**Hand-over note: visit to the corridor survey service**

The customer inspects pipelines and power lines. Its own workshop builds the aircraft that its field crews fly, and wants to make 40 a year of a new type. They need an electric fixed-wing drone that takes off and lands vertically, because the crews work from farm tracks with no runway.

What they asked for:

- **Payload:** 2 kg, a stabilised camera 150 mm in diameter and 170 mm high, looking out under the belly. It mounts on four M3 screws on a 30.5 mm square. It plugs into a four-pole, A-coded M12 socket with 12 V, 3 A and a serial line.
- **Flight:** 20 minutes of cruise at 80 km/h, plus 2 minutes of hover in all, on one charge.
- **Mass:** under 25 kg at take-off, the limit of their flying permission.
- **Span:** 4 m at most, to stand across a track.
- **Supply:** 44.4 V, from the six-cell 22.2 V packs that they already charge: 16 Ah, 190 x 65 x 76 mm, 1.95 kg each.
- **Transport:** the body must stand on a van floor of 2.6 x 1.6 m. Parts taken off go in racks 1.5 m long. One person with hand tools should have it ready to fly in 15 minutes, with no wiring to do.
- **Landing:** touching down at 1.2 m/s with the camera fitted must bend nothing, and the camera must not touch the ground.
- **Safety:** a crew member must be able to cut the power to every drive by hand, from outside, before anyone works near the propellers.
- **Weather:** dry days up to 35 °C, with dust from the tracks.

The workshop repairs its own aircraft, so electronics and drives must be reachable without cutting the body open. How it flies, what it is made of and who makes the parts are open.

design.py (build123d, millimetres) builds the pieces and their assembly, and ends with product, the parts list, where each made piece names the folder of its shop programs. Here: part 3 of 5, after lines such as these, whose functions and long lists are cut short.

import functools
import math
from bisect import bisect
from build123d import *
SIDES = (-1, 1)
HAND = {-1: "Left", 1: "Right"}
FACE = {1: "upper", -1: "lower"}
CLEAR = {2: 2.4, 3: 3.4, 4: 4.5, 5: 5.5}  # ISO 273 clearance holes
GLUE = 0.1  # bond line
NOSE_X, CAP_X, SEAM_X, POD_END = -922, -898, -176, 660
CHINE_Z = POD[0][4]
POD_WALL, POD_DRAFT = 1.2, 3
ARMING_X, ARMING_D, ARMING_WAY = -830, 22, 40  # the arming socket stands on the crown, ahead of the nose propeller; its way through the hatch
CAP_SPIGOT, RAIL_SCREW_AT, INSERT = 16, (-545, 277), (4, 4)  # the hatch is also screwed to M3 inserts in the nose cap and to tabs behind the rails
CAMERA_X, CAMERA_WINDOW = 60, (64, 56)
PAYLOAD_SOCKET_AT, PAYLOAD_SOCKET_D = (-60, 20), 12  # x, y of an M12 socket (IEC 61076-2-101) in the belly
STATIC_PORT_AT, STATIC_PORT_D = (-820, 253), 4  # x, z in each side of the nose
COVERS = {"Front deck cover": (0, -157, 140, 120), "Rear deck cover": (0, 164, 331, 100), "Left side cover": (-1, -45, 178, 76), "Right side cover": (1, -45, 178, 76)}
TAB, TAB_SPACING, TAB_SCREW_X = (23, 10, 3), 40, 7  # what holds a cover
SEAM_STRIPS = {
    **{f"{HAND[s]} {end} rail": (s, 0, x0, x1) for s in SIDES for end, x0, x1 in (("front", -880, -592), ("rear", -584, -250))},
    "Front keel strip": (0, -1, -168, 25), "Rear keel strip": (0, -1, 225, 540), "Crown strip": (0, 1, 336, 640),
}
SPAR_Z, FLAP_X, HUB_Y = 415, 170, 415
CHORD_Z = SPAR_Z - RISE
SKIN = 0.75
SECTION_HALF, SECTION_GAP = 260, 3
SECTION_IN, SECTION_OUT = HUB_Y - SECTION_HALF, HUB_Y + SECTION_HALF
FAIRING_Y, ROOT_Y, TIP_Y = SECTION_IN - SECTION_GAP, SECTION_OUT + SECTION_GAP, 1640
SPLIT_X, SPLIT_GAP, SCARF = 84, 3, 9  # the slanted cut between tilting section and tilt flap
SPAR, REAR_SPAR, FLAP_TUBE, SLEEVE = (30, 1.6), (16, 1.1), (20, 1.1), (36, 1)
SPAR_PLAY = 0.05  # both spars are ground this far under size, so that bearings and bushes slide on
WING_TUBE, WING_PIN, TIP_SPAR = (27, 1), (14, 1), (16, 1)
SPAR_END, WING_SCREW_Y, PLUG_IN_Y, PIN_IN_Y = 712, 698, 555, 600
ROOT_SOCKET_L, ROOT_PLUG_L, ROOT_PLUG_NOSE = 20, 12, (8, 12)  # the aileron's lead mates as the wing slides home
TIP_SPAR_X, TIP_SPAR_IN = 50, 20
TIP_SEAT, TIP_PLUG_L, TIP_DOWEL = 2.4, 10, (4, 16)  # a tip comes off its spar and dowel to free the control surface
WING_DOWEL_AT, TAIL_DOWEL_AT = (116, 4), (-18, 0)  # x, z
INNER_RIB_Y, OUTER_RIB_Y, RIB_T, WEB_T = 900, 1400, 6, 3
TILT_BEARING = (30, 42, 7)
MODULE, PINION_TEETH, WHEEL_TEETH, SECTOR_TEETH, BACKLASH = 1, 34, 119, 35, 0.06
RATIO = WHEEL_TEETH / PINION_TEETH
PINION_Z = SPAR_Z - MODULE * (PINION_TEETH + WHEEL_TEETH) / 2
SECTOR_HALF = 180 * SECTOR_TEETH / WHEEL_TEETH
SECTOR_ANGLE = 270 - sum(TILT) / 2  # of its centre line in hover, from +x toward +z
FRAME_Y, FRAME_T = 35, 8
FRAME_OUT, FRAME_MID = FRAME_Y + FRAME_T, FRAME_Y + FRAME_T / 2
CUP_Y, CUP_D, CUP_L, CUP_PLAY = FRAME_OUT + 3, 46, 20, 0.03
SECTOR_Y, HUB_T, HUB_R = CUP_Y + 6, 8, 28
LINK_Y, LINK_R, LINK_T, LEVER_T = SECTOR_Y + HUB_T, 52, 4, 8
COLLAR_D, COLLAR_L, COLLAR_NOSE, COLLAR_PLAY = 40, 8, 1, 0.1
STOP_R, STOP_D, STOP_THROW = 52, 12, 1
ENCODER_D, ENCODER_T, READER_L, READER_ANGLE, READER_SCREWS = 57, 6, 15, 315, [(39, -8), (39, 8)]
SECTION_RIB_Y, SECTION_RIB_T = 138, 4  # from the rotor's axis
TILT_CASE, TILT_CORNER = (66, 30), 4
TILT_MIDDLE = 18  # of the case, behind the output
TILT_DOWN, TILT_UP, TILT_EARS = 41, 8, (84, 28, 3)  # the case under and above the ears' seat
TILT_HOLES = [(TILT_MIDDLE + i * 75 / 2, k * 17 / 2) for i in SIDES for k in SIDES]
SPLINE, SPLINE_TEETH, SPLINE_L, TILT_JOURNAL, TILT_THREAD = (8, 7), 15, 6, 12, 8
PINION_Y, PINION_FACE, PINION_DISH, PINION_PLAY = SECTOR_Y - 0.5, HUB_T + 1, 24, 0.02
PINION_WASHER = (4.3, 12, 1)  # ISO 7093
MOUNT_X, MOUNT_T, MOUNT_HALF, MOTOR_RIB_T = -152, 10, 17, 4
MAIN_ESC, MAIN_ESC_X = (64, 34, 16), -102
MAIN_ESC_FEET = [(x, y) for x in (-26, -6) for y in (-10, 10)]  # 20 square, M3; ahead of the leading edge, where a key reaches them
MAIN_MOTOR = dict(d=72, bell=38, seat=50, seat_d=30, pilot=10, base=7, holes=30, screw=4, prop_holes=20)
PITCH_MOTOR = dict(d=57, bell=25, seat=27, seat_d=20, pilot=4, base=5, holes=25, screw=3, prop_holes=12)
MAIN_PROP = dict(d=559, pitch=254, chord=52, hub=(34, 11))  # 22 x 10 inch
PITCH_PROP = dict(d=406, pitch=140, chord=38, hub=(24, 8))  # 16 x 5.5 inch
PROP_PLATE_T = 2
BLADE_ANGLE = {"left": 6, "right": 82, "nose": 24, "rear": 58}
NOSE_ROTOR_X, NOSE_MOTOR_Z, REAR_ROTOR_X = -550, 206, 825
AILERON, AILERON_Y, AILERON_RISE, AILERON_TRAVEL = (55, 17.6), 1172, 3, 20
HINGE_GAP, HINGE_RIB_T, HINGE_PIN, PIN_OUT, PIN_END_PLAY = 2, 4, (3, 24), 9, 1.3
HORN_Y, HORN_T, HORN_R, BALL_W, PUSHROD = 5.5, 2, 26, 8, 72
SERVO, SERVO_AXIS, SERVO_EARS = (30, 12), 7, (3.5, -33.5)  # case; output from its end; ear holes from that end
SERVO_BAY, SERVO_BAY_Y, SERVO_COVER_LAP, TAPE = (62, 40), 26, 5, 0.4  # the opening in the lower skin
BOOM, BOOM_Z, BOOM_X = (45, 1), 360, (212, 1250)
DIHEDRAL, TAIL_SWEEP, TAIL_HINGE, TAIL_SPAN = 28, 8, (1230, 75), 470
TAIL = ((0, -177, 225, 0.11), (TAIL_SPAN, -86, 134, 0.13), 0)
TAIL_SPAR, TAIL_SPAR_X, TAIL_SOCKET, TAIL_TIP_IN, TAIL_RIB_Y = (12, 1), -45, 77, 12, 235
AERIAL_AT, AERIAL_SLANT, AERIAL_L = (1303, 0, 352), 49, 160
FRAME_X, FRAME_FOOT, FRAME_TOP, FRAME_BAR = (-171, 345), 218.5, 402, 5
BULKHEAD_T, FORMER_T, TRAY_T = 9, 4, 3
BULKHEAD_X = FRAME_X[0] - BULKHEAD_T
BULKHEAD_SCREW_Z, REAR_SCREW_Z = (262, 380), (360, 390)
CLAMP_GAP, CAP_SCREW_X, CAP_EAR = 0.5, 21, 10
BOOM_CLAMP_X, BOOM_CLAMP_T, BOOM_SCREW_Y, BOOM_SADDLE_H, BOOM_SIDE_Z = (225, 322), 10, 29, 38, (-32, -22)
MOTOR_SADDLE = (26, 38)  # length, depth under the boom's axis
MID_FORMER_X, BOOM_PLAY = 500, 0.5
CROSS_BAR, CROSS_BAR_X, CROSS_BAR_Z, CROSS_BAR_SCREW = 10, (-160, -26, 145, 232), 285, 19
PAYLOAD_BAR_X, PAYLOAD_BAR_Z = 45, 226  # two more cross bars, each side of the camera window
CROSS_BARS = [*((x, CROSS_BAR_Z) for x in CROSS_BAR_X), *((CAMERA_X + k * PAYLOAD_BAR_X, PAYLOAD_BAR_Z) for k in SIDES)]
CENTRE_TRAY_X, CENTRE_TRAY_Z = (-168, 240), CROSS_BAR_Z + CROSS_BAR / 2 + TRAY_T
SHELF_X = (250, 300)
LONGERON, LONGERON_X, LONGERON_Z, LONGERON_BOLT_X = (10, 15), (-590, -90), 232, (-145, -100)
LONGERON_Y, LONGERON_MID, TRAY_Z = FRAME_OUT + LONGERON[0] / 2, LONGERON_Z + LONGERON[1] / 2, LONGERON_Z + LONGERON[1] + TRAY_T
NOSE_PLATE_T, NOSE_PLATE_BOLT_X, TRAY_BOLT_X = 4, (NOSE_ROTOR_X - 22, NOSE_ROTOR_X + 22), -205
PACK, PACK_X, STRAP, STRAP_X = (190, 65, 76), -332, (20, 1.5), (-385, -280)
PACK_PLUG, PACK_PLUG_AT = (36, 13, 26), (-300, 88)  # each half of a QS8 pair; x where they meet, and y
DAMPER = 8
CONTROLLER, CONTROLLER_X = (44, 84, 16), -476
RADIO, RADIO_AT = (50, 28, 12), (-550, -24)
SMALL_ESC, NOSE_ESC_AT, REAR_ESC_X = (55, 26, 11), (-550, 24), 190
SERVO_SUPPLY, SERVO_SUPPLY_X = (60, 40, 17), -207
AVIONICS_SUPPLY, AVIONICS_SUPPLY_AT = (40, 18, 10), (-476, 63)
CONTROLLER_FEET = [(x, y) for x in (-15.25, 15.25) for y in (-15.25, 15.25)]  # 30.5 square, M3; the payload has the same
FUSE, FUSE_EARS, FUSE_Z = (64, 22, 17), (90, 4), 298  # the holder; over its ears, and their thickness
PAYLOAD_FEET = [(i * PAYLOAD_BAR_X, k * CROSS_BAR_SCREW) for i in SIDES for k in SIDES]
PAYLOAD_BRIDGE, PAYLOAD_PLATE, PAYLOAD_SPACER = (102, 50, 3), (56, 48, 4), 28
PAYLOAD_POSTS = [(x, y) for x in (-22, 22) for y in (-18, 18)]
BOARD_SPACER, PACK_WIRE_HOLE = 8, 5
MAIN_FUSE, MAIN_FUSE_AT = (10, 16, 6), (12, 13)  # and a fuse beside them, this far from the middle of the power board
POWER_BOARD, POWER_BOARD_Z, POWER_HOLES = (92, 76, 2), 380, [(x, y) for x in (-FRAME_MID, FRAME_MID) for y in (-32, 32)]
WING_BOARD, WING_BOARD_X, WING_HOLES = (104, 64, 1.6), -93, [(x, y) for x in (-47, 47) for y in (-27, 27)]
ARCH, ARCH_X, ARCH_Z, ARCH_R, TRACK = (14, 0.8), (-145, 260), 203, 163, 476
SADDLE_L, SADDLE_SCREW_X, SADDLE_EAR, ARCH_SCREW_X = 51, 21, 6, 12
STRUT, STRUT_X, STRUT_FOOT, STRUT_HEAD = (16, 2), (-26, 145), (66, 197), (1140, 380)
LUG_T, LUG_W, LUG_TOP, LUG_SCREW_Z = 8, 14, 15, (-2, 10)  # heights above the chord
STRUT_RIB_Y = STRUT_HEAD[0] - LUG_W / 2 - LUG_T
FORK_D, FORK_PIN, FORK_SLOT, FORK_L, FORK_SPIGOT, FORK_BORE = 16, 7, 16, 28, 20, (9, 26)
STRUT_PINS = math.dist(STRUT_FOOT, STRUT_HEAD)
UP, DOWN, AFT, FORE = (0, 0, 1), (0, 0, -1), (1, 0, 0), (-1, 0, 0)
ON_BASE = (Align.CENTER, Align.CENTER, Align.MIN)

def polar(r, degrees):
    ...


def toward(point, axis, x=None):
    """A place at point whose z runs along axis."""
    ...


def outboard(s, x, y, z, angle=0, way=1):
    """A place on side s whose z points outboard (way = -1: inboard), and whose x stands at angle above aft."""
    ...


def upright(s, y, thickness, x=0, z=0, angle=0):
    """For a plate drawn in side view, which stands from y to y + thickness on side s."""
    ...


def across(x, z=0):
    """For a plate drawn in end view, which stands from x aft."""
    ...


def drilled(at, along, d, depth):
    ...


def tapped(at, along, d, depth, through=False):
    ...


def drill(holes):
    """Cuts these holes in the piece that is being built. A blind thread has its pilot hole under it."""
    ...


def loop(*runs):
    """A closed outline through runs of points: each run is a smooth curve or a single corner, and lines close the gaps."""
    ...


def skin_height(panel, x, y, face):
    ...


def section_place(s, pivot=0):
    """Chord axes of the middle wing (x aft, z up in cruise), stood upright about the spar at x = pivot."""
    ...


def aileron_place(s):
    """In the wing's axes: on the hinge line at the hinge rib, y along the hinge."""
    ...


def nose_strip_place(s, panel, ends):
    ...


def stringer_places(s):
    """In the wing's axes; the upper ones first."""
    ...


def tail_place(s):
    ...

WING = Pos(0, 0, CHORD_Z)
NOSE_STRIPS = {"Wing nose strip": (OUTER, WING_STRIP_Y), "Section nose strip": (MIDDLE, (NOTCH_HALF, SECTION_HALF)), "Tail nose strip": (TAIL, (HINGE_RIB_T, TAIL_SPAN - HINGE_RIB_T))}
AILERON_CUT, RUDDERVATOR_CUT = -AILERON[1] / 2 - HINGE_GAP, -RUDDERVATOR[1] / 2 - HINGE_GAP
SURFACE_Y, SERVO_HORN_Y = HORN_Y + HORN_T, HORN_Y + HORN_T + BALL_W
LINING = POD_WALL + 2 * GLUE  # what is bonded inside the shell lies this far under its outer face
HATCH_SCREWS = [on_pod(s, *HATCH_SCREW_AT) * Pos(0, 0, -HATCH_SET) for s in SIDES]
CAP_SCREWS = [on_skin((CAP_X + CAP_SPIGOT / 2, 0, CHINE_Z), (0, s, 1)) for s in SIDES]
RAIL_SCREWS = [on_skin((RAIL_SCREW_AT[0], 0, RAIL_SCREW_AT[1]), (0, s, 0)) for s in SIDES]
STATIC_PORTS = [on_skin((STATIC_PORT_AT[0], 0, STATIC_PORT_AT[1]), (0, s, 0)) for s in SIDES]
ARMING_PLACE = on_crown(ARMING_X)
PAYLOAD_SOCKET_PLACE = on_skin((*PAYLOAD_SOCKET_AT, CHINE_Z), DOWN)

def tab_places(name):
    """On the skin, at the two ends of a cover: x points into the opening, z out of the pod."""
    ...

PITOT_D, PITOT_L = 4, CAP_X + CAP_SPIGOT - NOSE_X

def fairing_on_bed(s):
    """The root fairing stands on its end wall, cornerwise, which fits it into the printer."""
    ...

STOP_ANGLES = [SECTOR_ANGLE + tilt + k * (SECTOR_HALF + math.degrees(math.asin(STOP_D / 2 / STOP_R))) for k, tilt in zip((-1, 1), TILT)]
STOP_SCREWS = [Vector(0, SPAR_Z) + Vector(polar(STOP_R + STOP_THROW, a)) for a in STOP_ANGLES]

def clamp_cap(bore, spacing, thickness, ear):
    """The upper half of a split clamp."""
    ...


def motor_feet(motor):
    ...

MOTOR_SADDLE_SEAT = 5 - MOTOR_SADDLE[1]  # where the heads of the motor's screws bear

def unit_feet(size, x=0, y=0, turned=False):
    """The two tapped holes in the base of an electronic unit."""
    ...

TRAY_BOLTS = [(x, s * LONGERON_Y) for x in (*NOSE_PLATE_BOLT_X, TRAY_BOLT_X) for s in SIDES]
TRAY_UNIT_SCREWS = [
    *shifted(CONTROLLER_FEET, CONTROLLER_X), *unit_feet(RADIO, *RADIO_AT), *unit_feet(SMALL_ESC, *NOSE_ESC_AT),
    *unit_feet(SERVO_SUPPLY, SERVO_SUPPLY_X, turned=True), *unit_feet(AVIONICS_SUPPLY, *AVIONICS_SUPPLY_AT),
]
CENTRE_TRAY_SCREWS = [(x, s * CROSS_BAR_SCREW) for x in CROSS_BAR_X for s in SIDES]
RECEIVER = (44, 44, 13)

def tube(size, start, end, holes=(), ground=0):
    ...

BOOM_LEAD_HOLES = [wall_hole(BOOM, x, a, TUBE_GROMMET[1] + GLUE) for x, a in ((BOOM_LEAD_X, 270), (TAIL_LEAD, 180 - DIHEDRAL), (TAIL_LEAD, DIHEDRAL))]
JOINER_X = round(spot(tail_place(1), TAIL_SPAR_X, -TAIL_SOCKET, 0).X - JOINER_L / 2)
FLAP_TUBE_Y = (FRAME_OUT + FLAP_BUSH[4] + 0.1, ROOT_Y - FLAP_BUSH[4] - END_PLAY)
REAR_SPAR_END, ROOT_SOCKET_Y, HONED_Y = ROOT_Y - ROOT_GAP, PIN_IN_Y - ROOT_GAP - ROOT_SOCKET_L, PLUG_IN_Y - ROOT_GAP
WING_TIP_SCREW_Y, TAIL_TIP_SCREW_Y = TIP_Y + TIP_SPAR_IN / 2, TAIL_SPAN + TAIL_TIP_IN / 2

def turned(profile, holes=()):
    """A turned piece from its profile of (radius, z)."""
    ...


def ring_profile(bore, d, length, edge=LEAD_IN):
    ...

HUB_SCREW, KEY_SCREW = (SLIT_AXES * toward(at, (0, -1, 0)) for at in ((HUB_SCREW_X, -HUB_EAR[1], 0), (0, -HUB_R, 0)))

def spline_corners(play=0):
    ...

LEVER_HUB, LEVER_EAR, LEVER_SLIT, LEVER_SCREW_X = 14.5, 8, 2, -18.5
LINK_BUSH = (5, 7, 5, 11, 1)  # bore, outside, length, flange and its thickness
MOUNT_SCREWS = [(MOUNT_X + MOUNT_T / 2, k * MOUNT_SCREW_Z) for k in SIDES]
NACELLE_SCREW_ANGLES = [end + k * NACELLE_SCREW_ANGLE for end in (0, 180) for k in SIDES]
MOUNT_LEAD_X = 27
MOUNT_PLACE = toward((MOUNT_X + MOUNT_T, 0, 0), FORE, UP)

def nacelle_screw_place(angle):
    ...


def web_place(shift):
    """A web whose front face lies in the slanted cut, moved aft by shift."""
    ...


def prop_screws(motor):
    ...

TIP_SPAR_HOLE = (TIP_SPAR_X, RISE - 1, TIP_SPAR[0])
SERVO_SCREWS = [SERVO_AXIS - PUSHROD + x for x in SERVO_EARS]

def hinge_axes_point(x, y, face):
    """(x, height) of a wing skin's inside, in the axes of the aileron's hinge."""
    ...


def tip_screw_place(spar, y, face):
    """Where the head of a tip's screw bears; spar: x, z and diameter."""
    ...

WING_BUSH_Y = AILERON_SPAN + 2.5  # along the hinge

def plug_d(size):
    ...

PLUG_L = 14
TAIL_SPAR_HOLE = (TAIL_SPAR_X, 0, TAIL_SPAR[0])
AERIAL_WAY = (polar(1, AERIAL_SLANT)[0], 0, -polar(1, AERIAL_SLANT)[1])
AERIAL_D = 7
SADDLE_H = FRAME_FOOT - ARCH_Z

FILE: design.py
SADDLE_HOLES = [
    *(drilled((k * SADDLE_SCREW_X, SADDLE_H, FRAME_T / 2), (0, -1, 0), CLEAR[4], SADDLE_EAR) for k in SIDES),
    *(tapped((k * ARCH_SCREW_X, SADDLE_H, FRAME_T / 2), (0, -1, 0), 4, SADDLE_H - CLAMP_GAP, True) for k in SIDES),
]
ARCH_CAP = (ARCH[0], ARCH_SCREW_X, FRAME_T, 9)


def make_arch_cap():
    return clamp_cap(*ARCH_CAP)


def make_arch_saddle():
    """Stands under a centre frame and takes an arch."""
    with BuildPart() as saddle:
        with BuildSketch():
            with Locations((0, SADDLE_H)):
                Rectangle(SADDLE_L, SADDLE_EAR, align=(Align.CENTER, Align.MAX))
                Rectangle(2 * ARCH_SCREW_X + 10, SADDLE_H - CLAMP_GAP, align=(Align.CENTER, Align.MAX))
            Circle(ARCH[0] / 2, mode=Mode.SUBTRACT)
        extrude(amount=FRAME_T)
        drill(SADDLE_HOLES)
    return saddle.part


BEAM_R = 7
BEAM_HOLES = [
    *(drilled((s * FRAME_MID, STRUT_FOOT[1] - BEAM_R, LUG_T / 2), (0, 1, 0), CLEAR[4], FRAME_FOOT - STRUT_FOOT[1] + BEAM_R) for s in SIDES),
    *(drilled((s * STRUT_FOOT[0], STRUT_FOOT[1], LUG_T), DOWN, 4.1, LUG_T) for s in SIDES),
]


def make_strut_beam():
    y, z = STRUT_FOOT
    with BuildPart() as beam:
        with BuildSketch():
            SlotCenterPoint((0, z), (y, z), 2 * BEAM_R)
            with Locations(*[(s * FRAME_MID, z) for s in SIDES]):
                Rectangle(12, FRAME_FOOT - z, align=(Align.CENTER, Align.MIN))
        extrude(amount=LUG_T)
        drill(BEAM_HOLES)
    return beam.part


SPIGOT_R = STRUT[0] / 2 - STRUT[1] - GLUE / 2
FORK_PROFILE = [
    (0, 0), (FORK_D / 2 - 1, 0), (FORK_D / 2, 1), (FORK_D / 2, FORK_L), (SPIGOT_R, FORK_L),
    (SPIGOT_R, FORK_L + FORK_SPIGOT - 1), (SPIGOT_R - 1, FORK_L + FORK_SPIGOT), (0, FORK_L + FORK_SPIGOT),
]
FORK_HOLES = [drilled((FORK_D / 2, 0, FORK_PIN), FORE, 4.1, FORK_D)]
FORK_GAP = LUG_T + 0.2


def make_strut_fork():
    with BuildPart() as fork:
        add(turned(FORK_PROFILE, FORK_HOLES))
        Box(FORK_GAP, FORK_D + 2, FORK_SLOT, align=ON_BASE, mode=Mode.SUBTRACT)
        drill([drilled((0, 0, FORK_L + FORK_SPIGOT), DOWN, *FORK_BORE)])
    return fork.part


LUG_PIN_Z = STRUT_HEAD[1] - CHORD_Z
LUG_HOLES = [drilled((0, LUG_PIN_Z, LUG_T), DOWN, 4.1, LUG_T), *(tapped((-LUG_W / 2, z, LUG_T / 2), AFT, 4, LUG_W, True) for z in LUG_SCREW_Z)]


def make_strut_lug():
    """Screwed to the strut rib; its eye stands out of the lower skin."""
    with BuildPart() as lug:
        with BuildSketch():
            with Locations((0, LUG_PIN_Z)):
                Circle(LUG_W / 2)
                Rectangle(LUG_W, LUG_TOP - LUG_PIN_Z, align=(Align.CENTER, Align.MIN))
        extrude(amount=LUG_T)
        drill(LUG_HOLES)
    return lug.part


# ---------------------------------------------------------------- bought pieces

CAP_HEAD = {2: (3.8, 2, 1.5), 3: (5.5, 3, 2.5), 4: (7, 4, 3)}  # ISO 4762: diameter, height, key
BUTTON_HEAD = {3: (5.7, 1.65, 2), 4: (7.6, 2.2, 2.5), 5: (9.5, 2.75, 3)}  # ISO 7380
LOCK_NUT = {2: (4, 1.6, 2.2), 3: (5.5, 2.4, 4), 4: (7, 3.2, 5)}  # ISO 10511: across flats, hexagon, height


def keyed(profile, key, depth):
    """A turned piece with a hexagon socket in its top."""
    with BuildPart() as screw:
        add(turned(profile))
        with BuildSketch(Plane.XY.offset(max(z for _, z in profile))):
            RegularPolygon(key / 2, 6, major_radius=False)
        extrude(amount=-depth, mode=Mode.SUBTRACT)
    return screw.part


def shank(d, length):
    return [(0, -length), (0.38 * d, -length), (d / 2, 0.12 * d - length), (d / 2, 0)]


@functools.cache
def make_cap_screw(d, length):
    head, high, key = CAP_HEAD[d]
    return keyed([*shank(d, length), (head / 2, 0), (head / 2, high - 0.3), (head / 2 - 0.3, high), (0, high)], key, 0.55 * high)


@functools.cache
def make_button_screw(d, length):
    head, high, key = BUTTON_HEAD[d]
    return keyed([*shank(d, length), (head / 2, 0), (head / 2, 0.2 * high), (0.4 * head, 0.65 * high), (0.24 * head, high), (0, high)], key, 0.6 * high)


@functools.cache
def make_set_screw(length):
    return keyed([*shank(4, length), (0, 0)], 2, 2)


@functools.cache
def make_lock_nut(d):
    flats, hexagon, high = LOCK_NUT[d]
    with BuildPart() as nut:
        with BuildSketch():
            RegularPolygon(flats / 2, 6, major_radius=False)
        extrude(amount=hexagon)
        Cylinder(0.46 * flats, high, align=ON_BASE)
        Cylinder(d / 2, high, align=ON_BASE, mode=Mode.SUBTRACT)
    return nut.part


LINK_SHOULDER, LINK_THREAD, LINK_NECK = 6, 8, 2


def make_link_screw():
    r = LINK_BUSH[0] / 2 - 0.02
    neck = [(2, -LINK_NECK), (1.5, -LINK_NECK), (1.5, 0)]
    return keyed([*shank(4, LINK_THREAD)[:-1], *neck, (r, 0), (r, LINK_SHOULDER), (4.5, LINK_SHOULDER), (4.5, LINK_SHOULDER + 4), (0, LINK_SHOULDER + 4)], 2.5, 2)


def make_pin(size):
    return turned(ring_profile(0, *size, size[0] / 10))


def make_insert():
    return tube((INSERT[0], (INSERT[0] - 3) / 2), -INSERT[1], 0)


def make_washer(bore, d, thickness):
    return tube((d, (d - bore) / 2), 0, thickness)


def make_spacer(length):
    return tube((6, 1.4), 0, length)


STANDOFF_AF = 5.5


def make_standoff():
    with BuildPart() as standoff:
        Cylinder(0.59 * STANDOFF_AF, BOARD_SPACER, align=ON_BASE)
        chamfer(standoff.edges().filter_by(GeomType.CIRCLE), 0.08 * STANDOFF_AF)
        with BuildSketch():
            RegularPolygon(STANDOFF_AF / 2, 6, major_radius=False, rotation=30)
            Circle(1.5, mode=Mode.SUBTRACT)
        extrude(amount=BOARD_SPACER, mode=Mode.INTERSECT)
    return standoff.part


def make_bush(bore, d, length, flange, thick):
    """The flange stands on z = 0, the bush reaches down."""
    r = bore / 2 + 0.03
    return turned([(r, thick - length), (d / 2, thick - length), (d / 2, 0), (flange / 2, 0), (flange / 2, thick), (r, thick)])


def race_r(size):
    return size[0] / 2 + 0.16 * (size[1] - size[0])


def ball_track(r, width):
    """The balls run in a groove, so the rings hold each other along the axis."""
    return [(r, width / 2 - 1.2), (r - 0.6, width / 2 - 0.4), (r - 0.6, width / 2 + 0.4), (r, width / 2 + 1.2)]


def make_inner_ring(size):
    profile = ring_profile(size[0], 2 * race_r(size), size[2], 0.3)
    return turned([*profile[:2], *ball_track(race_r(size), size[2]), *profile[2:]])


def make_outer_ring(size):
    """With its balls and both seals."""
    a, b, width = race_r(size) + 0.05, size[1] / 2, size[2]
    seal = b - 0.16 * (size[1] - size[0]) - 1.2
    return turned([(a, 0.3), (seal, 0.3), (seal, 0), (b - 0.3, 0), (b, 0.3), (b, width - 0.3), (b - 0.3, width), (seal, width), (seal, width - 0.3), (a, width - 0.3), *ball_track(a, width)[::-1]])


def make_motor_stator(motor):
    """Base, bearing tube and wound stator; the base's face is z = 0."""
    r, base, top = motor["d"] / 2 - 3.5, motor["base"], motor["bell"] - 4
    with BuildPart() as stator:
        add(turned([(5.1, 0), (r - 3, 0), (r - 3, base), (10, base), (10, base + 2), (r, base + 2), (r, top), (5.1, top)]))
        with Locations((0, 0, base + 2)):
            with PolarLocations(0.8 * r, 12):
                Box(0.5 * r, 2, top, align=ON_BASE, mode=Mode.SUBTRACT)
        drill([drilled((x, y, 0), UP, motor["screw"], base) for x, y in motor_feet(motor)])
    return stator.part


PILOT_L = 6


def prop_thread(motor):
    return min(motor["seat"] - motor["bell"] + 3, 8)


def make_motor_bell(motor):
    """Magnet ring, spoked top, shaft and propeller seat."""
    r, top, seat, low = motor["d"] / 2, motor["bell"], motor["seat"], motor["base"] + 1
    hub, pilot = motor["seat_d"] / 2, motor["pilot"] / 2
    with BuildPart() as bell:
        add(turned([(0, 0.5), (5, 0.5), (5, top - 3.5), (r - 3.2, top - 3.5), (r - 3.2, low), (r, low), (r, top - 3), (r - 3, top), (hub, top), (hub, seat), (pilot, seat), (pilot, seat + PILOT_L), (0, seat + PILOT_L)]))
        with BuildSketch(Plane.XY.offset(top - 3.5)):
            with PolarLocations((hub + r - 3) / 2, 6, 30):
                RectangleRounded(r - hub - 7, 0.4 * r, 2)
        extrude(amount=4, mode=Mode.SUBTRACT)
        drill([drilled((x, y, seat), DOWN, 3, prop_thread(motor)) for x, y in prop_screws(motor)])
    return bell.part


BLADE = [(0.04, 0.3), (0.13, 0.55), (0.27, 0.93), (0.42, 1), (0.6, 0.88), (0.78, 0.66), (0.93, 0.4), (1, 0.14)]  # radius, chord


def make_propeller(prop, motor, hand):
    """Two twisted blades along x; the hub stands on z = 0."""
    hub, high = prop["hub"]
    sections = []
    for f, c in BLADE:
        r, chord = f * prop["d"] / 2, c * prop["chord"]
        twist = min(math.degrees(math.atan(prop["pitch"] / (2 * math.pi * r))), 100 * f, 24)
        plane = Plane((r, 0, high / 2), x_dir=(0, *polar(1, hand * twist)), z_dir=AFT)
        thick = max(0.35 * high * (1 - f) ** 2, 0.5)
        upper, lower = ([plane.from_local_coords((u * chord / 2, face * thick * (1 - 0.85 * u * u))) for u in (-1, -0.5, 0, 0.5, 1)] for face in FACE)
        sections.append(loop(upper, lower[::-1]))
    blade = Solid.make_loft(sections)
    with BuildPart() as propeller:
        Cylinder(hub / 2, high, align=ON_BASE)
        add([blade, blade.rotate(Axis.Z, 180)])
        drill([drilled((0, 0, 0), UP, motor["pilot"] + 0.05, high), *(drilled((x, y, 0), UP, 3.2, high) for x, y in prop_screws(motor))])
    return propeller.part


UNIT_THREAD = 6


def make_unit(size, feet=None, fins=0):
    """An electronic unit: tapped holes in its base, a socket in each end, and cooling grooves if it needs them."""
    length, width, high = size
    with BuildPart() as unit:
        with BuildSketch():
            RectangleRounded(length, width, 3)
        extrude(amount=high)
        if fins:
            with Locations((0, 0, high)):
                with GridLocations(1, width / (fins + 1), 1, fins):
                    Box(length, 2, 4, mode=Mode.SUBTRACT)
        with Locations(*[(k * length / 2, 0, high / 2 - 1) for k in SIDES]):
            Box(2, width - 9, 5, mode=Mode.SUBTRACT)
        drill([drilled((x, y, 0), UP, 3, UNIT_THREAD) for x, y in feet or unit_feet(size)])
    return unit.part


DAMPER_STUD, DAMPER_THREAD = 4, 4


def make_damper():
    return turned([(1.5, 0), (DAMPER / 2, 0), (DAMPER / 2, DAMPER), (1.5, DAMPER), (1.5, DAMPER + DAMPER_STUD), (0, DAMPER + DAMPER_STUD), (0, DAMPER_THREAD), (1.5, DAMPER_THREAD)])


def make_tilt_servo_case():
    """The underside of the ears is z = 0, the output runs along z."""
    with BuildPart() as case:
        with BuildSketch(Plane.XY.offset(-TILT_DOWN)):
            with Locations((TILT_MIDDLE, 0)):
                RectangleRounded(*TILT_CASE, TILT_CORNER)
        extrude(amount=TILT_DOWN + TILT_UP)
        with BuildSketch():
            with Locations((TILT_MIDDLE, 0)):
                RectangleRounded(*TILT_EARS[:2], 3)
            with Locations(*TILT_HOLES):
                Circle(CLEAR[4] / 2, mode=Mode.SUBTRACT)
        extrude(amount=TILT_EARS[2])
        drill([drilled((0, 0, TILT_UP), DOWN, TILT_JOURNAL + 0.06, 2 * TILT_UP)])
    return case.part


SPLINE_SEAT = PINION_Y - FRAME_OUT
SPLINE_TOP = SPLINE_SEAT + SPLINE_L - 0.2


def make_tilt_servo_output():
    with BuildPart() as output:
        with Locations((0, 0, 0.1 - TILT_UP)):
            Cylinder(TILT_JOURNAL / 2, TILT_UP + SPLINE_SEAT - 0.1, align=ON_BASE)
        with BuildSketch():
            Polygon(*spline_corners(), align=None)
        extrude(amount=SPLINE_TOP)
        drill([drilled((0, 0, SPLINE_TOP), DOWN, 4, TILT_THREAD)])
    return output.part


def make_encoder_ring():
    return turned(ring_profile(CUP_D + 0.04, ENCODER_D, ENCODER_T - 0.5))


def make_encoder_reader():
    with BuildPart() as reader:
        with BuildSketch():
            with Locations((ENCODER_D / 2 + 0.3, 0)):
                RectangleRounded(READER_L, 24, 2, align=(Align.MIN, Align.CENTER))
            with Locations(*READER_SCREWS):
                Circle(1.6, mode=Mode.SUBTRACT)
        extrude(amount=ENCODER_T)
    return reader.part


SERVO_DOWN, SERVO_UP, SERVO_EAR_T = 22, 8, 2


def make_servo_case():
    """The underside of the ears is z = 0, the output runs along z."""
    length, width = SERVO
    middle = SERVO_AXIS - length / 2
    with BuildPart() as case:
        with BuildSketch(Plane.XY.offset(-SERVO_DOWN)):
            with Locations((middle, 0)):
                RectangleRounded(length, width, 1)
        extrude(amount=SERVO_DOWN + SERVO_UP)
        with BuildSketch():
            with Locations((middle, 0)):
                RectangleRounded(length + 13, width - 2, 2)
            with Locations(*[(x + PUSHROD, 0) for x in SERVO_SCREWS]):
                Circle(1.2, mode=Mode.SUBTRACT)
        extrude(amount=SERVO_EAR_T)
        drill([drilled((0, 0, SERVO_UP), DOWN, 5.1, 6)])
    return case.part


def make_servo_output():
    """Spline and arm; the arm points along +x."""
    z = SERVO_HORN_Y - HINGE_RIB_T
    with BuildPart() as output:
        with BuildSketch(Plane.XY.offset(z)):
            SlotCenterPoint((HORN_R / 2, 0), (0, 0), 8)
            with Locations((HORN_R, 0)):
                Circle(1.55, mode=Mode.SUBTRACT)
        extrude(amount=HORN_T)
        with Locations((0, 0, SERVO_UP - 5.5)):
            Cylinder(2.5, z - SERVO_UP + 5.5, align=ON_BASE)
    return output.part


BALL_LINK_L, BALL_LINK_THREAD, BALL_D, ROD_L = 20, 10, 7, 50


def make_ball_link():
    """The ball's bore runs along z, the shank along +x."""
    with BuildPart() as link:
        Cylinder(5, 4)
        with Locations(toward((4, 0, 0), AFT)):
            Cylinder(2.7, BALL_LINK_L - 4, align=ON_BASE)
        Sphere(BALL_D / 2 + 0.03, mode=Mode.SUBTRACT)
        drill([drilled((BALL_LINK_L, 0, 0), FORE, 3, BALL_LINK_THREAD)])
    return link.part


def make_link_ball():
    with BuildPart() as ball:
        Sphere(BALL_D / 2)
        Cylinder(2.4, BALL_W)
        Cylinder(1.53, BALL_W, mode=Mode.SUBTRACT)
    return ball.part


def make_pushrod():
    return turned([*shank(3, ROD_L), (0, 0)])


def make_pack():
    with BuildPart() as pack:
        Box(*PACK, align=ON_BASE)
        fillet(pack.edges().filter_by(Axis.X), 3)
    return pack.part


def pack_plug(way_out, mode):
    """Half of a pair that meets at x = 0, standing on its edge. The socket's nose lies in the plug."""
    length, width, high = PACK_PLUG
    with BuildPart() as half:
        with BuildSketch(Plane.YZ.shift_origin((0, 0, high / 2))):
            RectangleRounded(width, high, 2)
        extrude(amount=way_out * length)
        with BuildSketch(Plane.YZ.shift_origin((0, 0, high / 2))):
            RectangleRounded(width - 2.4, high - 2.4, 2)
        extrude(amount=length / 2, mode=mode)
    return half.part


def make_pack_socket():
    return pack_plug(-1, Mode.ADD)


def make_pack_plug():
    return pack_plug(1, Mode.SUBTRACT)


def make_root_socket():
    """Its funnel finds the plug's nose."""
    r, (d, depth) = (WING_PIN[0] - GLUE) / 2, ROOT_PLUG_NOSE
    return turned([(0, 0), (r, 0), (r, ROOT_SOCKET_L), (d / 2 + 1, ROOT_SOCKET_L), (d / 2 + 0.1, ROOT_SOCKET_L - 1), (d / 2 + 0.1, ROOT_SOCKET_L - depth), (0, ROOT_SOCKET_L - depth)])


def make_root_plug():
    r = plug_d(WING_PIN) / 2
    return turned([*shank(*ROOT_PLUG_NOSE), (r, 0), (r, ROOT_PLUG_L), (0, ROOT_PLUG_L)])


SKIN_FITTING_L = 10


def make_payload_socket():
    r = PAYLOAD_SOCKET_D / 2 - GLUE
    return turned([(0, -SKIN_FITTING_L), (r, -SKIN_FITTING_L), (r, 2 * GLUE), (7.5, 2 * GLUE), (7.5, 2), (r, 2), (r, 6), (4.5, 6), (4.5, -2), (0, -2)])


def make_static_port():
    r = STATIC_PORT_D / 2 - GLUE
    return turned([(0.5, -SKIN_FITTING_L), (r, -SKIN_FITTING_L), (r, 2 * GLUE), (4, 2 * GLUE), (3.5, 0.7), (0.5, 0.7)])


def make_strap():
    """Round both packs and under the longerons."""
    width, thick = STRAP
    high = TRAY_Z + PACK[2] - LONGERON_Z
    with BuildPart() as strap:
        with BuildSketch(Plane.YZ):
            with Locations((0, high / 2)):
                RectangleRounded(2 * (PACK[1] + thick), high + 2 * thick, 3 + thick)
                RectangleRounded(2 * PACK[1], high, 3, mode=Mode.SUBTRACT)
        extrude(amount=width / 2, both=True)
    return strap.part


def make_fuse_holder():
    """With its lid on. The leads enter at its ends."""
    length, width, high = FUSE
    with BuildPart() as holder:
        with BuildSketch():
            RectangleRounded(FUSE_EARS[0], 12, 3)
            with Locations(*[(k * FRAME_MID, 0) for k in SIDES]):
                Circle(CLEAR[3] / 2, mode=Mode.SUBTRACT)
        extrude(amount=FUSE_EARS[1])
        with BuildSketch():
            RectangleRounded(length, width, 3)
        extrude(amount=high)
    return holder.part


def make_main_fuse():
    """Soldered on the power board."""
    with BuildPart() as fuse:
        Box(*MAIN_FUSE, align=ON_BASE)
    return fuse.part


ARMING_DEPTH = 26


def make_arming_socket():
    r = ARMING_D / 2 - GLUE
    return turned([(0, -ARMING_DEPTH), (r, -ARMING_DEPTH), (r, 2 * GLUE), (18, 2 * GLUE), (18, 1.5), (15, 3), (8, 3), (8, -12), (0, -12)])


def make_arming_plug():
    return turned([(0, -11.5), (8, -11.5), (8, 3), (11, 3), (11, 8), (9, 10), (0, 10)])


def make_pitot():
    """The tube runs up z out of its sensor. It takes the ram pressure only; hoses bring the static pressure from the two ports."""
    return turned([(0, -14), (8, -14), (8, 0), (PITOT_D / 2, 0), (PITOT_D / 2, PITOT_L + 3), (0.8, PITOT_L + 5), (0.8, 4), (0, 4)])


def make_aerial():
    return turned([(0, -14), (AERIAL_D / 2, -14), (AERIAL_D / 2, 45), (2.5, 60), (1.8, AERIAL_L - 1), (1, AERIAL_L), (0, AERIAL_L)])


# ---------------------------------------------------------------- where each copy stands; left side first

FLIP = Rot(180, 0, 0)

SECTION = {s: section_place(s) for s in SIDES}
FLAP = {s: section_place(s, FLAP_X) for s in SIDES}
TAIL_PANEL = {s: tail_place(s) for s in SIDES}
HINGES = [*((s, WING * aileron_place(s)) for s in SIDES), *TAIL_PANEL.items()]  # ailerons, then ruddervators
LINK_PINS = [Vector(x, SPAR_Z) + Vector(polar(LINK_R, SECTOR_ANGLE)) for x in (0, FLAP_X)]
PINION_ANGLE = 90 + (180 / PINION_TEETH + RATIO * (270 - SECTOR_ANGLE)) % (360 / PINION_TEETH)
MAIN_MOTORS = [SECTION[s] * MOUNT_PLACE * Pos(0, 0, MOUNT_T) for s in SIDES]
PITCH_MOTORS = [Pos(NOSE_ROTOR_X, 0, NOSE_MOTOR_Z) * FLIP, Pos(REAR_ROTOR_X, 0, BOOM_Z - MOTOR_SADDLE[1]) * FLIP]
MAIN_BELLS = [m * Rot(0, 0, BLADE_ANGLE[n]) for m, n in zip(MAIN_MOTORS, ("left", "right"))]
PITCH_BELLS = [m * Rot(0, 0, -BLADE_ANGLE[n]) for m, n in zip(PITCH_MOTORS, ("nose", "rear"))]
MAIN_SEATS = [bell * Pos(0, 0, MAIN_MOTOR["seat"]) for bell in MAIN_BELLS]
PITCH_SEATS = [bell * Pos(0, 0, PITCH_MOTOR["seat"]) for bell in PITCH_BELLS]
POWER_BOARD_PLACE = toward((BULKHEAD_X - BOARD_SPACER, 0, POWER_BOARD_Z), FORE, (0, -1, 0))
WING_BOARD_PLACE = Pos(WING_BOARD_X, 0, CENTRE_TRAY_Z + BOARD_SPACER)
BRIDGE_Z = PAYLOAD_BAR_Z + CROSS_BAR / 2 + DAMPER
PAYLOAD_Z = BRIDGE_Z - PAYLOAD_SPACER
SECTORS = [upright(s, SECTOR_Y, HUB_T, 0, SPAR_Z, SECTOR_ANGLE) for s in SIDES]
KEY_ANGLE = SECTOR_ANGLE - SECTOR_HALF - 90
COLLARS = [outboard(s, 0, SECTION_OUT + COLLAR_PLAY + COLLAR_NOSE + COLLAR_L, SPAR_Z, 90, -1) for s in SIDES]
READERS = [outboard(s, 0, FRAME_OUT, SPAR_Z, READER_ANGLE) for s in SIDES]
PACK_PLUGS = [Pos(PACK_PLUG_AT[0], s * PACK_PLUG_AT[1], TRAY_Z) for s in SIDES]
BOOM_CLAMPS = [across(x - BOOM_CLAMP_T / 2, BOOM_Z) for x in (*BOOM_CLAMP_X, REAR_ROTOR_X)]
NOSE_SPACER = LONGERON_Z - NOSE_PLATE_T - NOSE_MOTOR_Z
RECEIVER_X = sum(SHELF_X) / 2


def strut_axes(s, x):
    """At the strut's lower pin: z along the strut, x along the pin."""
    return toward((x, s * STRUT_FOOT[0], STRUT_FOOT[1]), (0, s * (STRUT_HEAD[0] - STRUT_FOOT[0]), STRUT_HEAD[1] - STRUT_FOOT[1]), AFT)


STRUTS = [strut_axes(s, x) for s in SIDES for x in STRUT_X]
FORKS = [p for a in STRUTS for p in (a * Pos(0, 0, -FORK_PIN), a * Pos(0, 0, STRUT_PINS + FORK_PIN) * FLIP)]
TILT_BEARINGS = [outboard(s, 0, y, SPAR_Z) for s in SIDES for y in (CUP_Y, SECTION_OUT - TILT_BEARING[2])]
BALLS = [h * outboard(s, x, SURFACE_Y + BALL_W / 2, -HORN_R, a) for s, h in HINGES for x, a in ((-PUSHROD, 0), (0, 180))]
MAIN_ESCS = [SECTION[s] * outboard(s, MAIN_ESC_X, MOUNT_HALF, 0, way=-1) for s in SIDES]
TEES = [Pos(x, s * TRACK / 2, 0) * Rot(0, 0, 90 + 90 * s) for s in SIDES for x in ARCH_X]
TABS = [tab for name in COVERS for tab in tab_places(name)]
FUSE_PLACE = toward((BULKHEAD_X, 0, FUSE_Z), FORE, (0, -1, 0))


def servo_cover_place(k):
    """Under the lower skin at hinge k, square to it."""
    s, axes = HINGES[k]

    def under(dx, dy):
        x, y = dx - PUSHROD, dy + SERVO_BAY_Y
        inside = hinge_axes_point(x, y, -1).Y - GLUE if k < 2 else skin_height(TAIL, x, y, -1)
        return Vector(x, s * y, inside - SKIN - TAPE)

    chordwise, spanwise = under(10, 0) - under(-10, 0), under(0, 10) - under(0, -10)
    return axes * toward(under(0, 0), chordwise.cross(spanwise) * s, chordwise * s)


def mirrored(place):
    return {f"{HAND[s]} {name}": [at(s)] for name, at in place.items() for s in SIDES}


AT = {
    # pod
    **mirrored({"pod side": lambda s: Pos(), "root fairing": lambda s: fairing_on_bed(s).inverse()}),
    "Nose tray": [Pos()],
    "Nose hatch": [Pos()],
    "Nose cap": [Pos()],
    "Motor cowl": [Pos(NOSE_ROTOR_X, 0, 0)],
    "Hatch tongue": [screw * Pos(0, 0, -POD_WALL - 1.5 * GLUE) * Rot(0, -0.3, 180) for screw in HATCH_SCREWS],
    "Hatch screw": [screw * Pos(0, 0, 0.05) for screw in HATCH_SCREWS],
    "Hatch rim screw": [screw * Pos(0, 0, 0.05) for screw in CAP_SCREWS + RAIL_SCREWS],
    "Hatch insert": [screw * Pos(0, 0, -LINING - 0.1) for screw in CAP_SCREWS],
    "Static port": STATIC_PORTS,
    **{name: [Pos()] for name in (*COVERS, *SEAM_STRIPS)},
    "Cover tab": [tab * Pos(0, 0, -LINING) for tab in TABS] + [screw * Pos(-TAB_SCREW_X, 0, -2 * LINING) for screw in RAIL_SCREWS],
    "Cover screw": [tab * Pos(TAB_SCREW_X, 0, 0.05) for tab in TABS],
    "Pitot": [toward((NOSE_X + PITOT_L, 0, CHINE_Z - 3), FORE)],
    "Arming hoop": [Pos()],
    "Arming socket": [ARMING_PLACE],
    "Arming plug": [ARMING_PLACE],
    "Centre frame": [upright(s, FRAME_Y, FRAME_T) for s in SIDES],
    "Cross bar": [Pos(x, 0, z) for x, z in CROSS_BARS],
    "Cross bar screw": [outboard(s, x, FRAME_OUT, z) for s in SIDES for x, z in CROSS_BARS],
    "Centre tray": [Pos(0, 0, CENTRE_TRAY_Z)],
    "Centre tray screw": [Pos(x, y, CENTRE_TRAY_Z) for x, y in CENTRE_TRAY_SCREWS],
    "Front bulkhead": [across(BULKHEAD_X)],
    "Front bulkhead screw": [toward((BULKHEAD_X, s * FRAME_MID, z), FORE) for s in SIDES for z in BULKHEAD_SCREW_Z],
    "Rear bulkhead": [across(FRAME_X[1])],
    "Rear bulkhead screw": [toward((FRAME_X[1] + FORMER_T, s * FRAME_MID, z), AFT) for s in SIDES for z in REAR_SCREW_Z],
    "Mid former": [across(MID_FORMER_X)],
    "Nose former": [across(LONGERON_X[0])],
    "Longeron": [Pos(0, s * LONGERON_Y, LONGERON_MID) for s in SIDES],
    "Longeron screw": [outboard(s, x, FRAME_OUT + LONGERON[0], LONGERON_MID) for s in SIDES for x in LONGERON_BOLT_X],
    "Battery tray": [Pos(0, 0, TRAY_Z)],
    "Tray screw": [Pos(x, y, TRAY_Z) for x, y in TRAY_BOLTS],
    "Battery stop": [Pos(PACK_X - PACK[0] / 2 - 6, 0, TRAY_Z)],
    "Battery pack": [Pos(PACK_X, s * PACK[1] / 2, TRAY_Z) for s in SIDES],
    "Battery strap": [Pos(x, 0, LONGERON_Z) for x in STRAP_X],
    "Pack socket": PACK_PLUGS,
    "Pack plug": PACK_PLUGS,
    # electronics
    "Fuse holder": [FUSE_PLACE],
    "Fuse holder screw": [FUSE_PLACE * Pos(k * FRAME_MID, 0, FUSE_EARS[1]) for k in SIDES],
    "Power board": [POWER_BOARD_PLACE],
    "Main fuse": [POWER_BOARD_PLACE * Pos(-s * MAIN_FUSE_AT[0], MAIN_FUSE_AT[1], POWER_BOARD[2]) for s in SIDES],
    "Power board spacer": [POWER_BOARD_PLACE * Pos(x, y, -BOARD_SPACER) for x, y in POWER_HOLES],
    "Power board screw": [POWER_BOARD_PLACE * Pos(x, y, POWER_BOARD[2]) for x, y in POWER_HOLES],
    "Wing board": [WING_BOARD_PLACE],
    "Standoff": [WING_BOARD_PLACE * Pos(x, y, -BOARD_SPACER) for x, y in WING_HOLES],
    "Wing board screw": [WING_BOARD_PLACE * Pos(x, y, WING_BOARD[2]) for x, y in WING_HOLES],
    "Standoff screw": [WING_BOARD_PLACE * Pos(x, y, -BOARD_SPACER - TRAY_T) * FLIP for x, y in WING_HOLES],
    "Flight controller": [Pos(CONTROLLER_X, 0, TRAY_Z + DAMPER)],
    "Controller damper": [Pos(CONTROLLER_X + x, y, TRAY_Z) for x, y in CONTROLLER_FEET],
    "Controller screw": [Pos(x, y, TRAY_Z - TRAY_T) * FLIP for x, y in TRAY_UNIT_SCREWS[:4]],
    "Radio": [Pos(*RADIO_AT, TRAY_Z)],
    "Pitch speed controller": [Pos(*NOSE_ESC_AT, TRAY_Z), Pos(REAR_ESC_X, 0, CENTRE_TRAY_Z)],
    "Servo regulator": [Pos(SERVO_SUPPLY_X, 0, TRAY_Z) * Rot(0, 0, 90)],
    "Avionics regulator": [Pos(*AVIONICS_SUPPLY_AT, TRAY_Z)],
    "Nose unit screw": [Pos(x, y, TRAY_Z - TRAY_T) * FLIP for x, y in TRAY_UNIT_SCREWS[4:]],
    "Rear unit screw": [Pos(x, y, CENTRE_TRAY_Z - TRAY_T) * FLIP for x, y in unit_feet(SMALL_ESC, REAR_ESC_X)],
    "Receiver shelf": [Pos(0, 0, FRAME_TOP)],
    "Shelf screw": [Pos(x, s * FRAME_MID, FRAME_TOP + TRAY_T) for s in SIDES for x in SHELF_X],
    "Satellite receiver": [Pos(RECEIVER_X, 0, FRAME_TOP + TRAY_T)],
    "Receiver screw": [Pos(x, y, FRAME_TOP) * FLIP for x, y in unit_feet(RECEIVER, RECEIVER_X)],
    "Payload plate": [Pos(CAMERA_X, 0, PAYLOAD_Z)],
    "Payload bridge": [Pos(CAMERA_X, 0, BRIDGE_Z)],
    "Payload damper": [Pos(CAMERA_X + x, y, BRIDGE_Z) * FLIP for x, y in PAYLOAD_FEET],
    "Payload screw": [Pos(CAMERA_X + x, y, BRIDGE_Z + PAYLOAD_BRIDGE[2]) for x, y in PAYLOAD_FEET],
    "Payload spacer": [Pos(CAMERA_X + x, y, PAYLOAD_Z) for x, y in PAYLOAD_POSTS],
    "Payload post screw": [Pos(CAMERA_X + x, y, BRIDGE_Z + PAYLOAD_BRIDGE[2]) for x, y in PAYLOAD_POSTS],
    "Payload socket": [PAYLOAD_SOCKET_PLACE],
    # spars and boom
    "Front spar": [outboard(-1, 0, 0, SPAR_Z)],
    "Spar cap": [upright(s, FRAME_Y, FRAME_T, 0, SPAR_Z) for s in SIDES],
    "Spar cap screw": [Pos(k * CAP_SCREW_X, s * FRAME_MID, SPAR_Z + CAP_EAR) for s in SIDES for k in SIDES],
    "Rear spar": [outboard(-1, FLAP_X, 0, SPAR_Z)],
    "Spar grommet": [toward((FLAP_X - (REAR_SPAR[0] - SPAR_PLAY) / 2, 0, SPAR_Z), FORE)],
    "Rear spar screw": [Pos(FLAP_X, s * FRAME_MID, SPAR_Z + (REAR_SPAR[0] - SPAR_PLAY) / 2 + 8) for s in SIDES],
    "Boom": [across(0, BOOM_Z)],
    "Boom grommet": [across(0, BOOM_Z) * toward(h["at"], -Vector(h["along"])) for h in BOOM_LEAD_HOLES],
    "Boom saddle": BOOM_CLAMPS[:2],
    "Boom saddle screw": [outboard(s, x, FRAME_OUT, BOOM_Z + z) for s in SIDES for x in BOOM_CLAMP_X for z in BOOM_SIDE_Z],
    "Boom cap": BOOM_CLAMPS,
    "Boom cap screw": [Pos(x, s * BOOM_SCREW_Y, BOOM_Z + CAP_EAR) for x in (*BOOM_CLAMP_X, REAR_ROTOR_X) for s in SIDES],
    # tilt drives
    "Tilt servo case": [outboard(s, 0, FRAME_OUT, PINION_Z) for s in SIDES],
    "Tilt servo output": [outboard(s, 0, FRAME_OUT, PINION_Z, PINION_ANGLE) for s in SIDES],
    "Tilt servo screw": [outboard(s, x, FRAME_OUT + TILT_EARS[2], PINION_Z + z) for s in SIDES for x, z in TILT_HOLES],
    "Pinion": [outboard(s, 0, PINION_Y, PINION_Z, PINION_ANGLE) for s in SIDES],
    "Pinion washer": [outboard(s, 0, PINION_Y + SPLINE_L, PINION_Z) for s in SIDES],
    "Pinion screw": [outboard(s, 0, PINION_Y + SPLINE_L + PINION_WASHER[2], PINION_Z) for s in SIDES],
    "Stop cam": [outboard(s, polar(STOP_R, a)[0], FRAME_OUT, SPAR_Z + polar(STOP_R, a)[1], a) for s in SIDES for a in STOP_ANGLES],
    "Stop screw": [outboard(s, p.X, FRAME_Y, p.Y, way=-1) for s in SIDES for p in STOP_SCREWS],
    "Spar spacer": [outboard(s, 0, FRAME_OUT, SPAR_Z) for s in SIDES],
    "Sector": SECTORS,
    "Sector screw": [sector * HUB_SCREW for sector in SECTORS],
    "Key screw": [sector * KEY_SCREW for sector in SECTORS],
    "Tilt inner ring": TILT_BEARINGS,
    "Tilt outer ring": TILT_BEARINGS,
    "Drive sleeve": [outboard(s, 0, 0, SPAR_Z) for s in SIDES],
    "Bearing cup": [outboard(s, 0, y, SPAR_Z, KEY_ANGLE, k) for s in SIDES for y, k in zip((CUP_Y + CUP_L, SECTION_OUT - CUP_L), SIDES)],
    "Spar collar": COLLARS,
    "Collar screw": [collar * toward(((SPAR[0] - SPAR_PLAY) / 2 + 5, 0, COLLAR_L / 2), AFT) for collar in COLLARS],
    "Flap tube": [outboard(s, FLAP_X, 0, SPAR_Z) for s in SIDES],
    "Flap bush": [outboard(s, FLAP_X, y, SPAR_Z, way=k) for s in SIDES for y, k in zip(FLAP_TUBE_Y, SIDES)],
    "Encoder spacer": [outboard(s, 0, FRAME_OUT + ENCODER_T, SPAR_Z, SECTOR_ANGLE) for s in SIDES],
    "Encoder ring": [outboard(s, 0, FRAME_OUT + ENCODER_T, SPAR_Z, way=-1) for s in SIDES],
    "Encoder reader": READERS,
    "Reader screw": [reader * Pos(x, y, ENCODER_T) for reader in READERS for x, y in READER_SCREWS],
    "Flap lever": [outboard(s, FLAP_X, LINK_Y - LEVER_T, SPAR_Z, SECTOR_ANGLE) for s in SIDES],
    "Lever screw": [outboard(s, FLAP_X, LINK_Y - LEVER_T, SPAR_Z, SECTOR_ANGLE) * toward((LEVER_SCREW_X, LEVER_EAR, LEVER_T / 2), (0, 1, 0)) for s in SIDES],
    "Flap link": [outboard(s, LINK_PINS[0].X, LINK_Y + LINK_BUSH[4] + 0.05, LINK_PINS[0].Y) for s in SIDES],
    "Link bush": [outboard(s, p.X, LINK_Y + LINK_BUSH[4] + 0.05, p.Y, way=-1) for s in SIDES for p in LINK_PINS],
    "Link screw": [outboard(s, p.X, LINK_Y, p.Y) for s in SIDES for p in LINK_PINS],
    # tilting sections and flaps
    "Upper section skin": list(SECTION.values()),
    "Lower section skin": list(SECTION.values()),
    "Section rib": [SECTION[s] * upright(s, y, SECTION_RIB_T) for s in SIDES for y in (-SECTION_HALF, -SECTION_RIB_Y - SECTION_RIB_T, SECTION_RIB_Y)],
    "Bearing rib": [SECTION[s] * upright(s, SECTION_HALF - RIB_T, RIB_T) for s in SIDES],
    "Section nose strip": [SECTION[s] * nose_strip_place(k, *NOSE_STRIPS["Section nose strip"]) for s in SIDES for k in SIDES],
    "Section web": [SECTION[s] * web_place(-SPLIT_GAP / 2 - WEB_T) for s in SIDES],
    "Motor rib": [SECTION[s] * upright(k * s, MOUNT_HALF, MOTOR_RIB_T) for s in SIDES for k in SIDES],
    "Motor mount": [SECTION[s] * MOUNT_PLACE for s in SIDES],
    "Mount grommet": [SECTION[s] * MOUNT_PLACE * Pos(MOUNT_LEAD_X, 0, 0) * FLIP for s in SIDES],
    "Mount screw": [SECTION[s] * outboard(k, x, MOUNT_HALF + MOTOR_RIB_T, z) for s in SIDES for k in SIDES for x, z in MOUNT_SCREWS],
    "Main speed controller": MAIN_ESCS,
    "Speed controller screw": [e * Pos(x, y, -MOTOR_RIB_T) * FLIP for e in MAIN_ESCS for x, y in MAIN_ESC_FEET],
    "Main stator": MAIN_MOTORS,
    "Main bell": MAIN_BELLS,
    "Main motor screw": [m * Pos(x, y, -MOUNT_T) * FLIP for m in MAIN_MOTORS for x, y in motor_feet(MAIN_MOTOR)],
    "Upper nacelle": list(SECTION.values()),
    "Lower nacelle": list(SECTION.values()),
    "Nacelle screw": [SECTION[s] * nacelle_screw_place(a) for s in SIDES for a in NACELLE_SCREW_ANGLES],
    **mirrored({"main propeller": lambda s: MAIN_SEATS[s > 0]}),
    "Main prop plate": [p * Pos(0, 0, MAIN_PROP["hub"][1]) for p in MAIN_SEATS],
    "Main prop screw": [p * Pos(x, y, MAIN_PROP["hub"][1] + PROP_PLATE_T) for p in MAIN_SEATS for x, y in prop_screws(MAIN_MOTOR)],
    "Upper flap skin": list(FLAP.values()),
    "Lower flap skin": list(FLAP.values()),
    "Flap web": [FLAP[s] * web_place(SPLIT_GAP / 2) for s in SIDES],
    "Flap rib": [FLAP[s] * upright(1, y, RIB_T) for s in SIDES for y in (-SECTION_HALF, -RIB_T / 2, SECTION_HALF - RIB_T)],
    # pitch rotors
    "Nose motor plate": [Pos(NOSE_ROTOR_X, 0, LONGERON_Z)],
    "Nose plate screw": [Pos(x, y, LONGERON_Z - NOSE_PLATE_T) * FLIP for x, y in TRAY_BOLTS[:4]],
    "Nose motor spacer": [Pos(NOSE_ROTOR_X + x, y, NOSE_MOTOR_Z) for x, y in motor_feet(PITCH_MOTOR)],
    "Nose motor screw": [Pos(NOSE_ROTOR_X + x, y, LONGERON_Z) for x, y in motor_feet(PITCH_MOTOR)],
    "Motor saddle": [across(REAR_ROTOR_X - MOTOR_SADDLE[0] / 2, BOOM_Z)],
    "Rear motor screw": [Pos(REAR_ROTOR_X + x, y, BOOM_Z + MOTOR_SADDLE_SEAT) for x, y in motor_feet(PITCH_MOTOR)],
    "Pitch stator": PITCH_MOTORS,
    "Pitch bell": PITCH_BELLS,
    "Nose propeller": PITCH_SEATS[:1],
    "Rear propeller": PITCH_SEATS[1:],
    "Pitch prop plate": [p * Pos(0, 0, PITCH_PROP["hub"][1]) for p in PITCH_SEATS],
    "Pitch prop screw": [p * Pos(x, y, PITCH_PROP["hub"][1] + PROP_PLATE_T) for p in PITCH_SEATS for x, y in prop_screws(PITCH_MOTOR)],
    # outer wings
    **mirrored({"upper wing skin": lambda s: WING, "lower wing skin": lambda s: WING, "wing tip": lambda s: WING}),
    "Root rib": [WING * upright(s, ROOT_Y, RIB_T) for s in SIDES],
    "Inner rib": [WING * upright(s, INNER_RIB_Y, RIB_T) for s in SIDES],
    "Strut rib": [WING * upright(s, STRUT_RIB_Y, LUG_T) for s in SIDES],
    "Outer rib": [WING * upright(s, OUTER_RIB_Y, RIB_T) for s in SIDES],
    "Tip rib": [WING * upright(s, TIP_Y - RIB_T, RIB_T) for s in SIDES],
    "Hinge rib": [h * upright(s, 0, HINGE_RIB_T) for s, h in HINGES[:2]],
    "False spar": [h * toward((AILERON_CUT - WEB_T * (s > 0), 0, 0), (s, 0, 0), (0, s, 0)) for s, h in HINGES[:2]],
    "Wing tube": [outboard(s, 0, 0, SPAR_Z, 270) for s in SIDES],
    "Tube plug": [outboard(s, 0, WING_SCREW_Y - PLUG_L / 2, SPAR_Z, 270) for s in SIDES],
    "Wing screw": [Pos(0, s * WING_SCREW_Y, SPAR_Z - (SPAR[0] - SPAR_PLAY) / 2) * FLIP for s in SIDES],
    "Wing pin": [outboard(s, FLAP_X, 0, SPAR_Z) for s in SIDES],
    "Root socket": [outboard(s, FLAP_X, ROOT_SOCKET_Y, SPAR_Z) for s in SIDES],
    "Root plug": [outboard(s, FLAP_X, PIN_IN_Y, SPAR_Z) for s in SIDES],
    "Wing nose strip": [WING * nose_strip_place(s, *NOSE_STRIPS["Wing nose strip"]) for s in SIDES],
    "Wing stringer": [WING * place for s in SIDES for place in stringer_places(s)],
    "Wing tip plug": [WING * outboard(s, TIP_SPAR_X, WING_TIP_SCREW_Y - TIP_PLUG_L / 2, TIP_SPAR_HOLE[1], 270) for s in SIDES],
    "Wing tip dowel": [WING * outboard(s, WING_DOWEL_AT[0], TIP_Y - RIB_T, WING_DOWEL_AT[1]) for s in SIDES],
    "Tip spar": [WING * outboard(s, TIP_SPAR_X, 0, TIP_SPAR_HOLE[1], 270) for s in SIDES],
    "Wing tip screw": [WING * tip_screw_place(TIP_SPAR_HOLE, s * WING_TIP_SCREW_Y, -1) for s in SIDES],
    "Aileron": [h * Rot(0, math.degrees(math.atan(AILERON_RISE / AILERON[0])), 0) * outboard(s, 0, SURFACE_Y, 0) for s, h in HINGES[:2]],
    # tail
    "Tail stub": [h * Rot(90 - 90 * s, 0, 0) for s, h in HINGES[2:]],
    "Tail cone": [Pos(0, 0, BOOM_Z)],
    "Tail joiner": [across(JOINER_X, BOOM_Z)],
    "Aerial": [toward(AERIAL_AT, AERIAL_WAY)],
    **mirrored({"upper tail skin": TAIL_PANEL.get, "lower tail skin": TAIL_PANEL.get}),
    "Tail spar": [h * outboard(s, TAIL_SPAR_X, 0, 0, 270) for s, h in HINGES[2:]],
    "Tail root rib": [h * upright(s, 0, HINGE_RIB_T) for s, h in HINGES[2:]],
    "Tail mid rib": [h * upright(s, TAIL_RIB_Y, HINGE_RIB_T) for s, h in HINGES[2:]],
    "Tail tip rib": [h * upright(s, TAIL_SPAN - HINGE_RIB_T, HINGE_RIB_T) for s, h in HINGES[2:]],
    "Tail web": [h * toward((RUDDERVATOR_CUT - WEB_T * (s > 0), 0, 0), (s, 0, 0), (0, s, 0)) for s, h in HINGES[2:]],
    "Tail nose strip": [h * nose_strip_place(s, *NOSE_STRIPS["Tail nose strip"]) for s, h in HINGES[2:]],
    "Tail tip": [h * Rot(90 - 90 * s, 0, 0) for s, h in HINGES[2:]],
    "Tail tip plug": [h * outboard(s, TAIL_SPAR_X, TAIL_TIP_SCREW_Y - TIP_PLUG_L / 2, 0, 270) for s, h in HINGES[2:]],
    "Tail tip dowel": [h * outboard(s, TAIL_DOWEL_AT[0], TAIL_SPAN - HINGE_RIB_T, TAIL_DOWEL_AT[1]) for s, h in HINGES[2:]],
    "Tail tip screw": [h * tip_screw_place(TAIL_SPAR_HOLE, s * TAIL_TIP_SCREW_Y, face) for s, h in HINGES[2:] for face in FACE],
    "Ruddervator": [h * outboard(s, 0, SURFACE_Y, 0) for s, h in HINGES[2:]],
    # the four servo linkages
    "Servo case": [h * outboard(s, -PUSHROD, HINGE_RIB_T, 0) for s, h in HINGES],
    "Servo output": [h * outboard(s, -PUSHROD, HINGE_RIB_T, 0, 270) for s, h in HINGES],
    "Servo screw": [h * outboard(s, x, HINGE_RIB_T + SERVO_EAR_T, 0) for s, h in HINGES for x in SERVO_SCREWS],
    "Servo nut": [h * outboard(s, x, 0, 0, way=-1) for s, h in HINGES for x in SERVO_SCREWS],
    "Wing servo cover": [servo_cover_place(k) for k in (0, 1)],
    "Tail servo cover": [servo_cover_place(k) for k in (2, 3)],
    "Hinge bush": [h * outboard(s, 0, HINGE_RIB_T, 0) for s, h in HINGES],
    "Tip bush": [h * outboard(s, 0, y, 0, way=-1) for (s, h), y in zip(HINGES, (WING_BUSH_Y,) * 2 + (TAIL_SPAN,) * 2)],
    "Inner hinge pin": [h * outboard(s, 0, 0, 0) for s, h in HINGES],
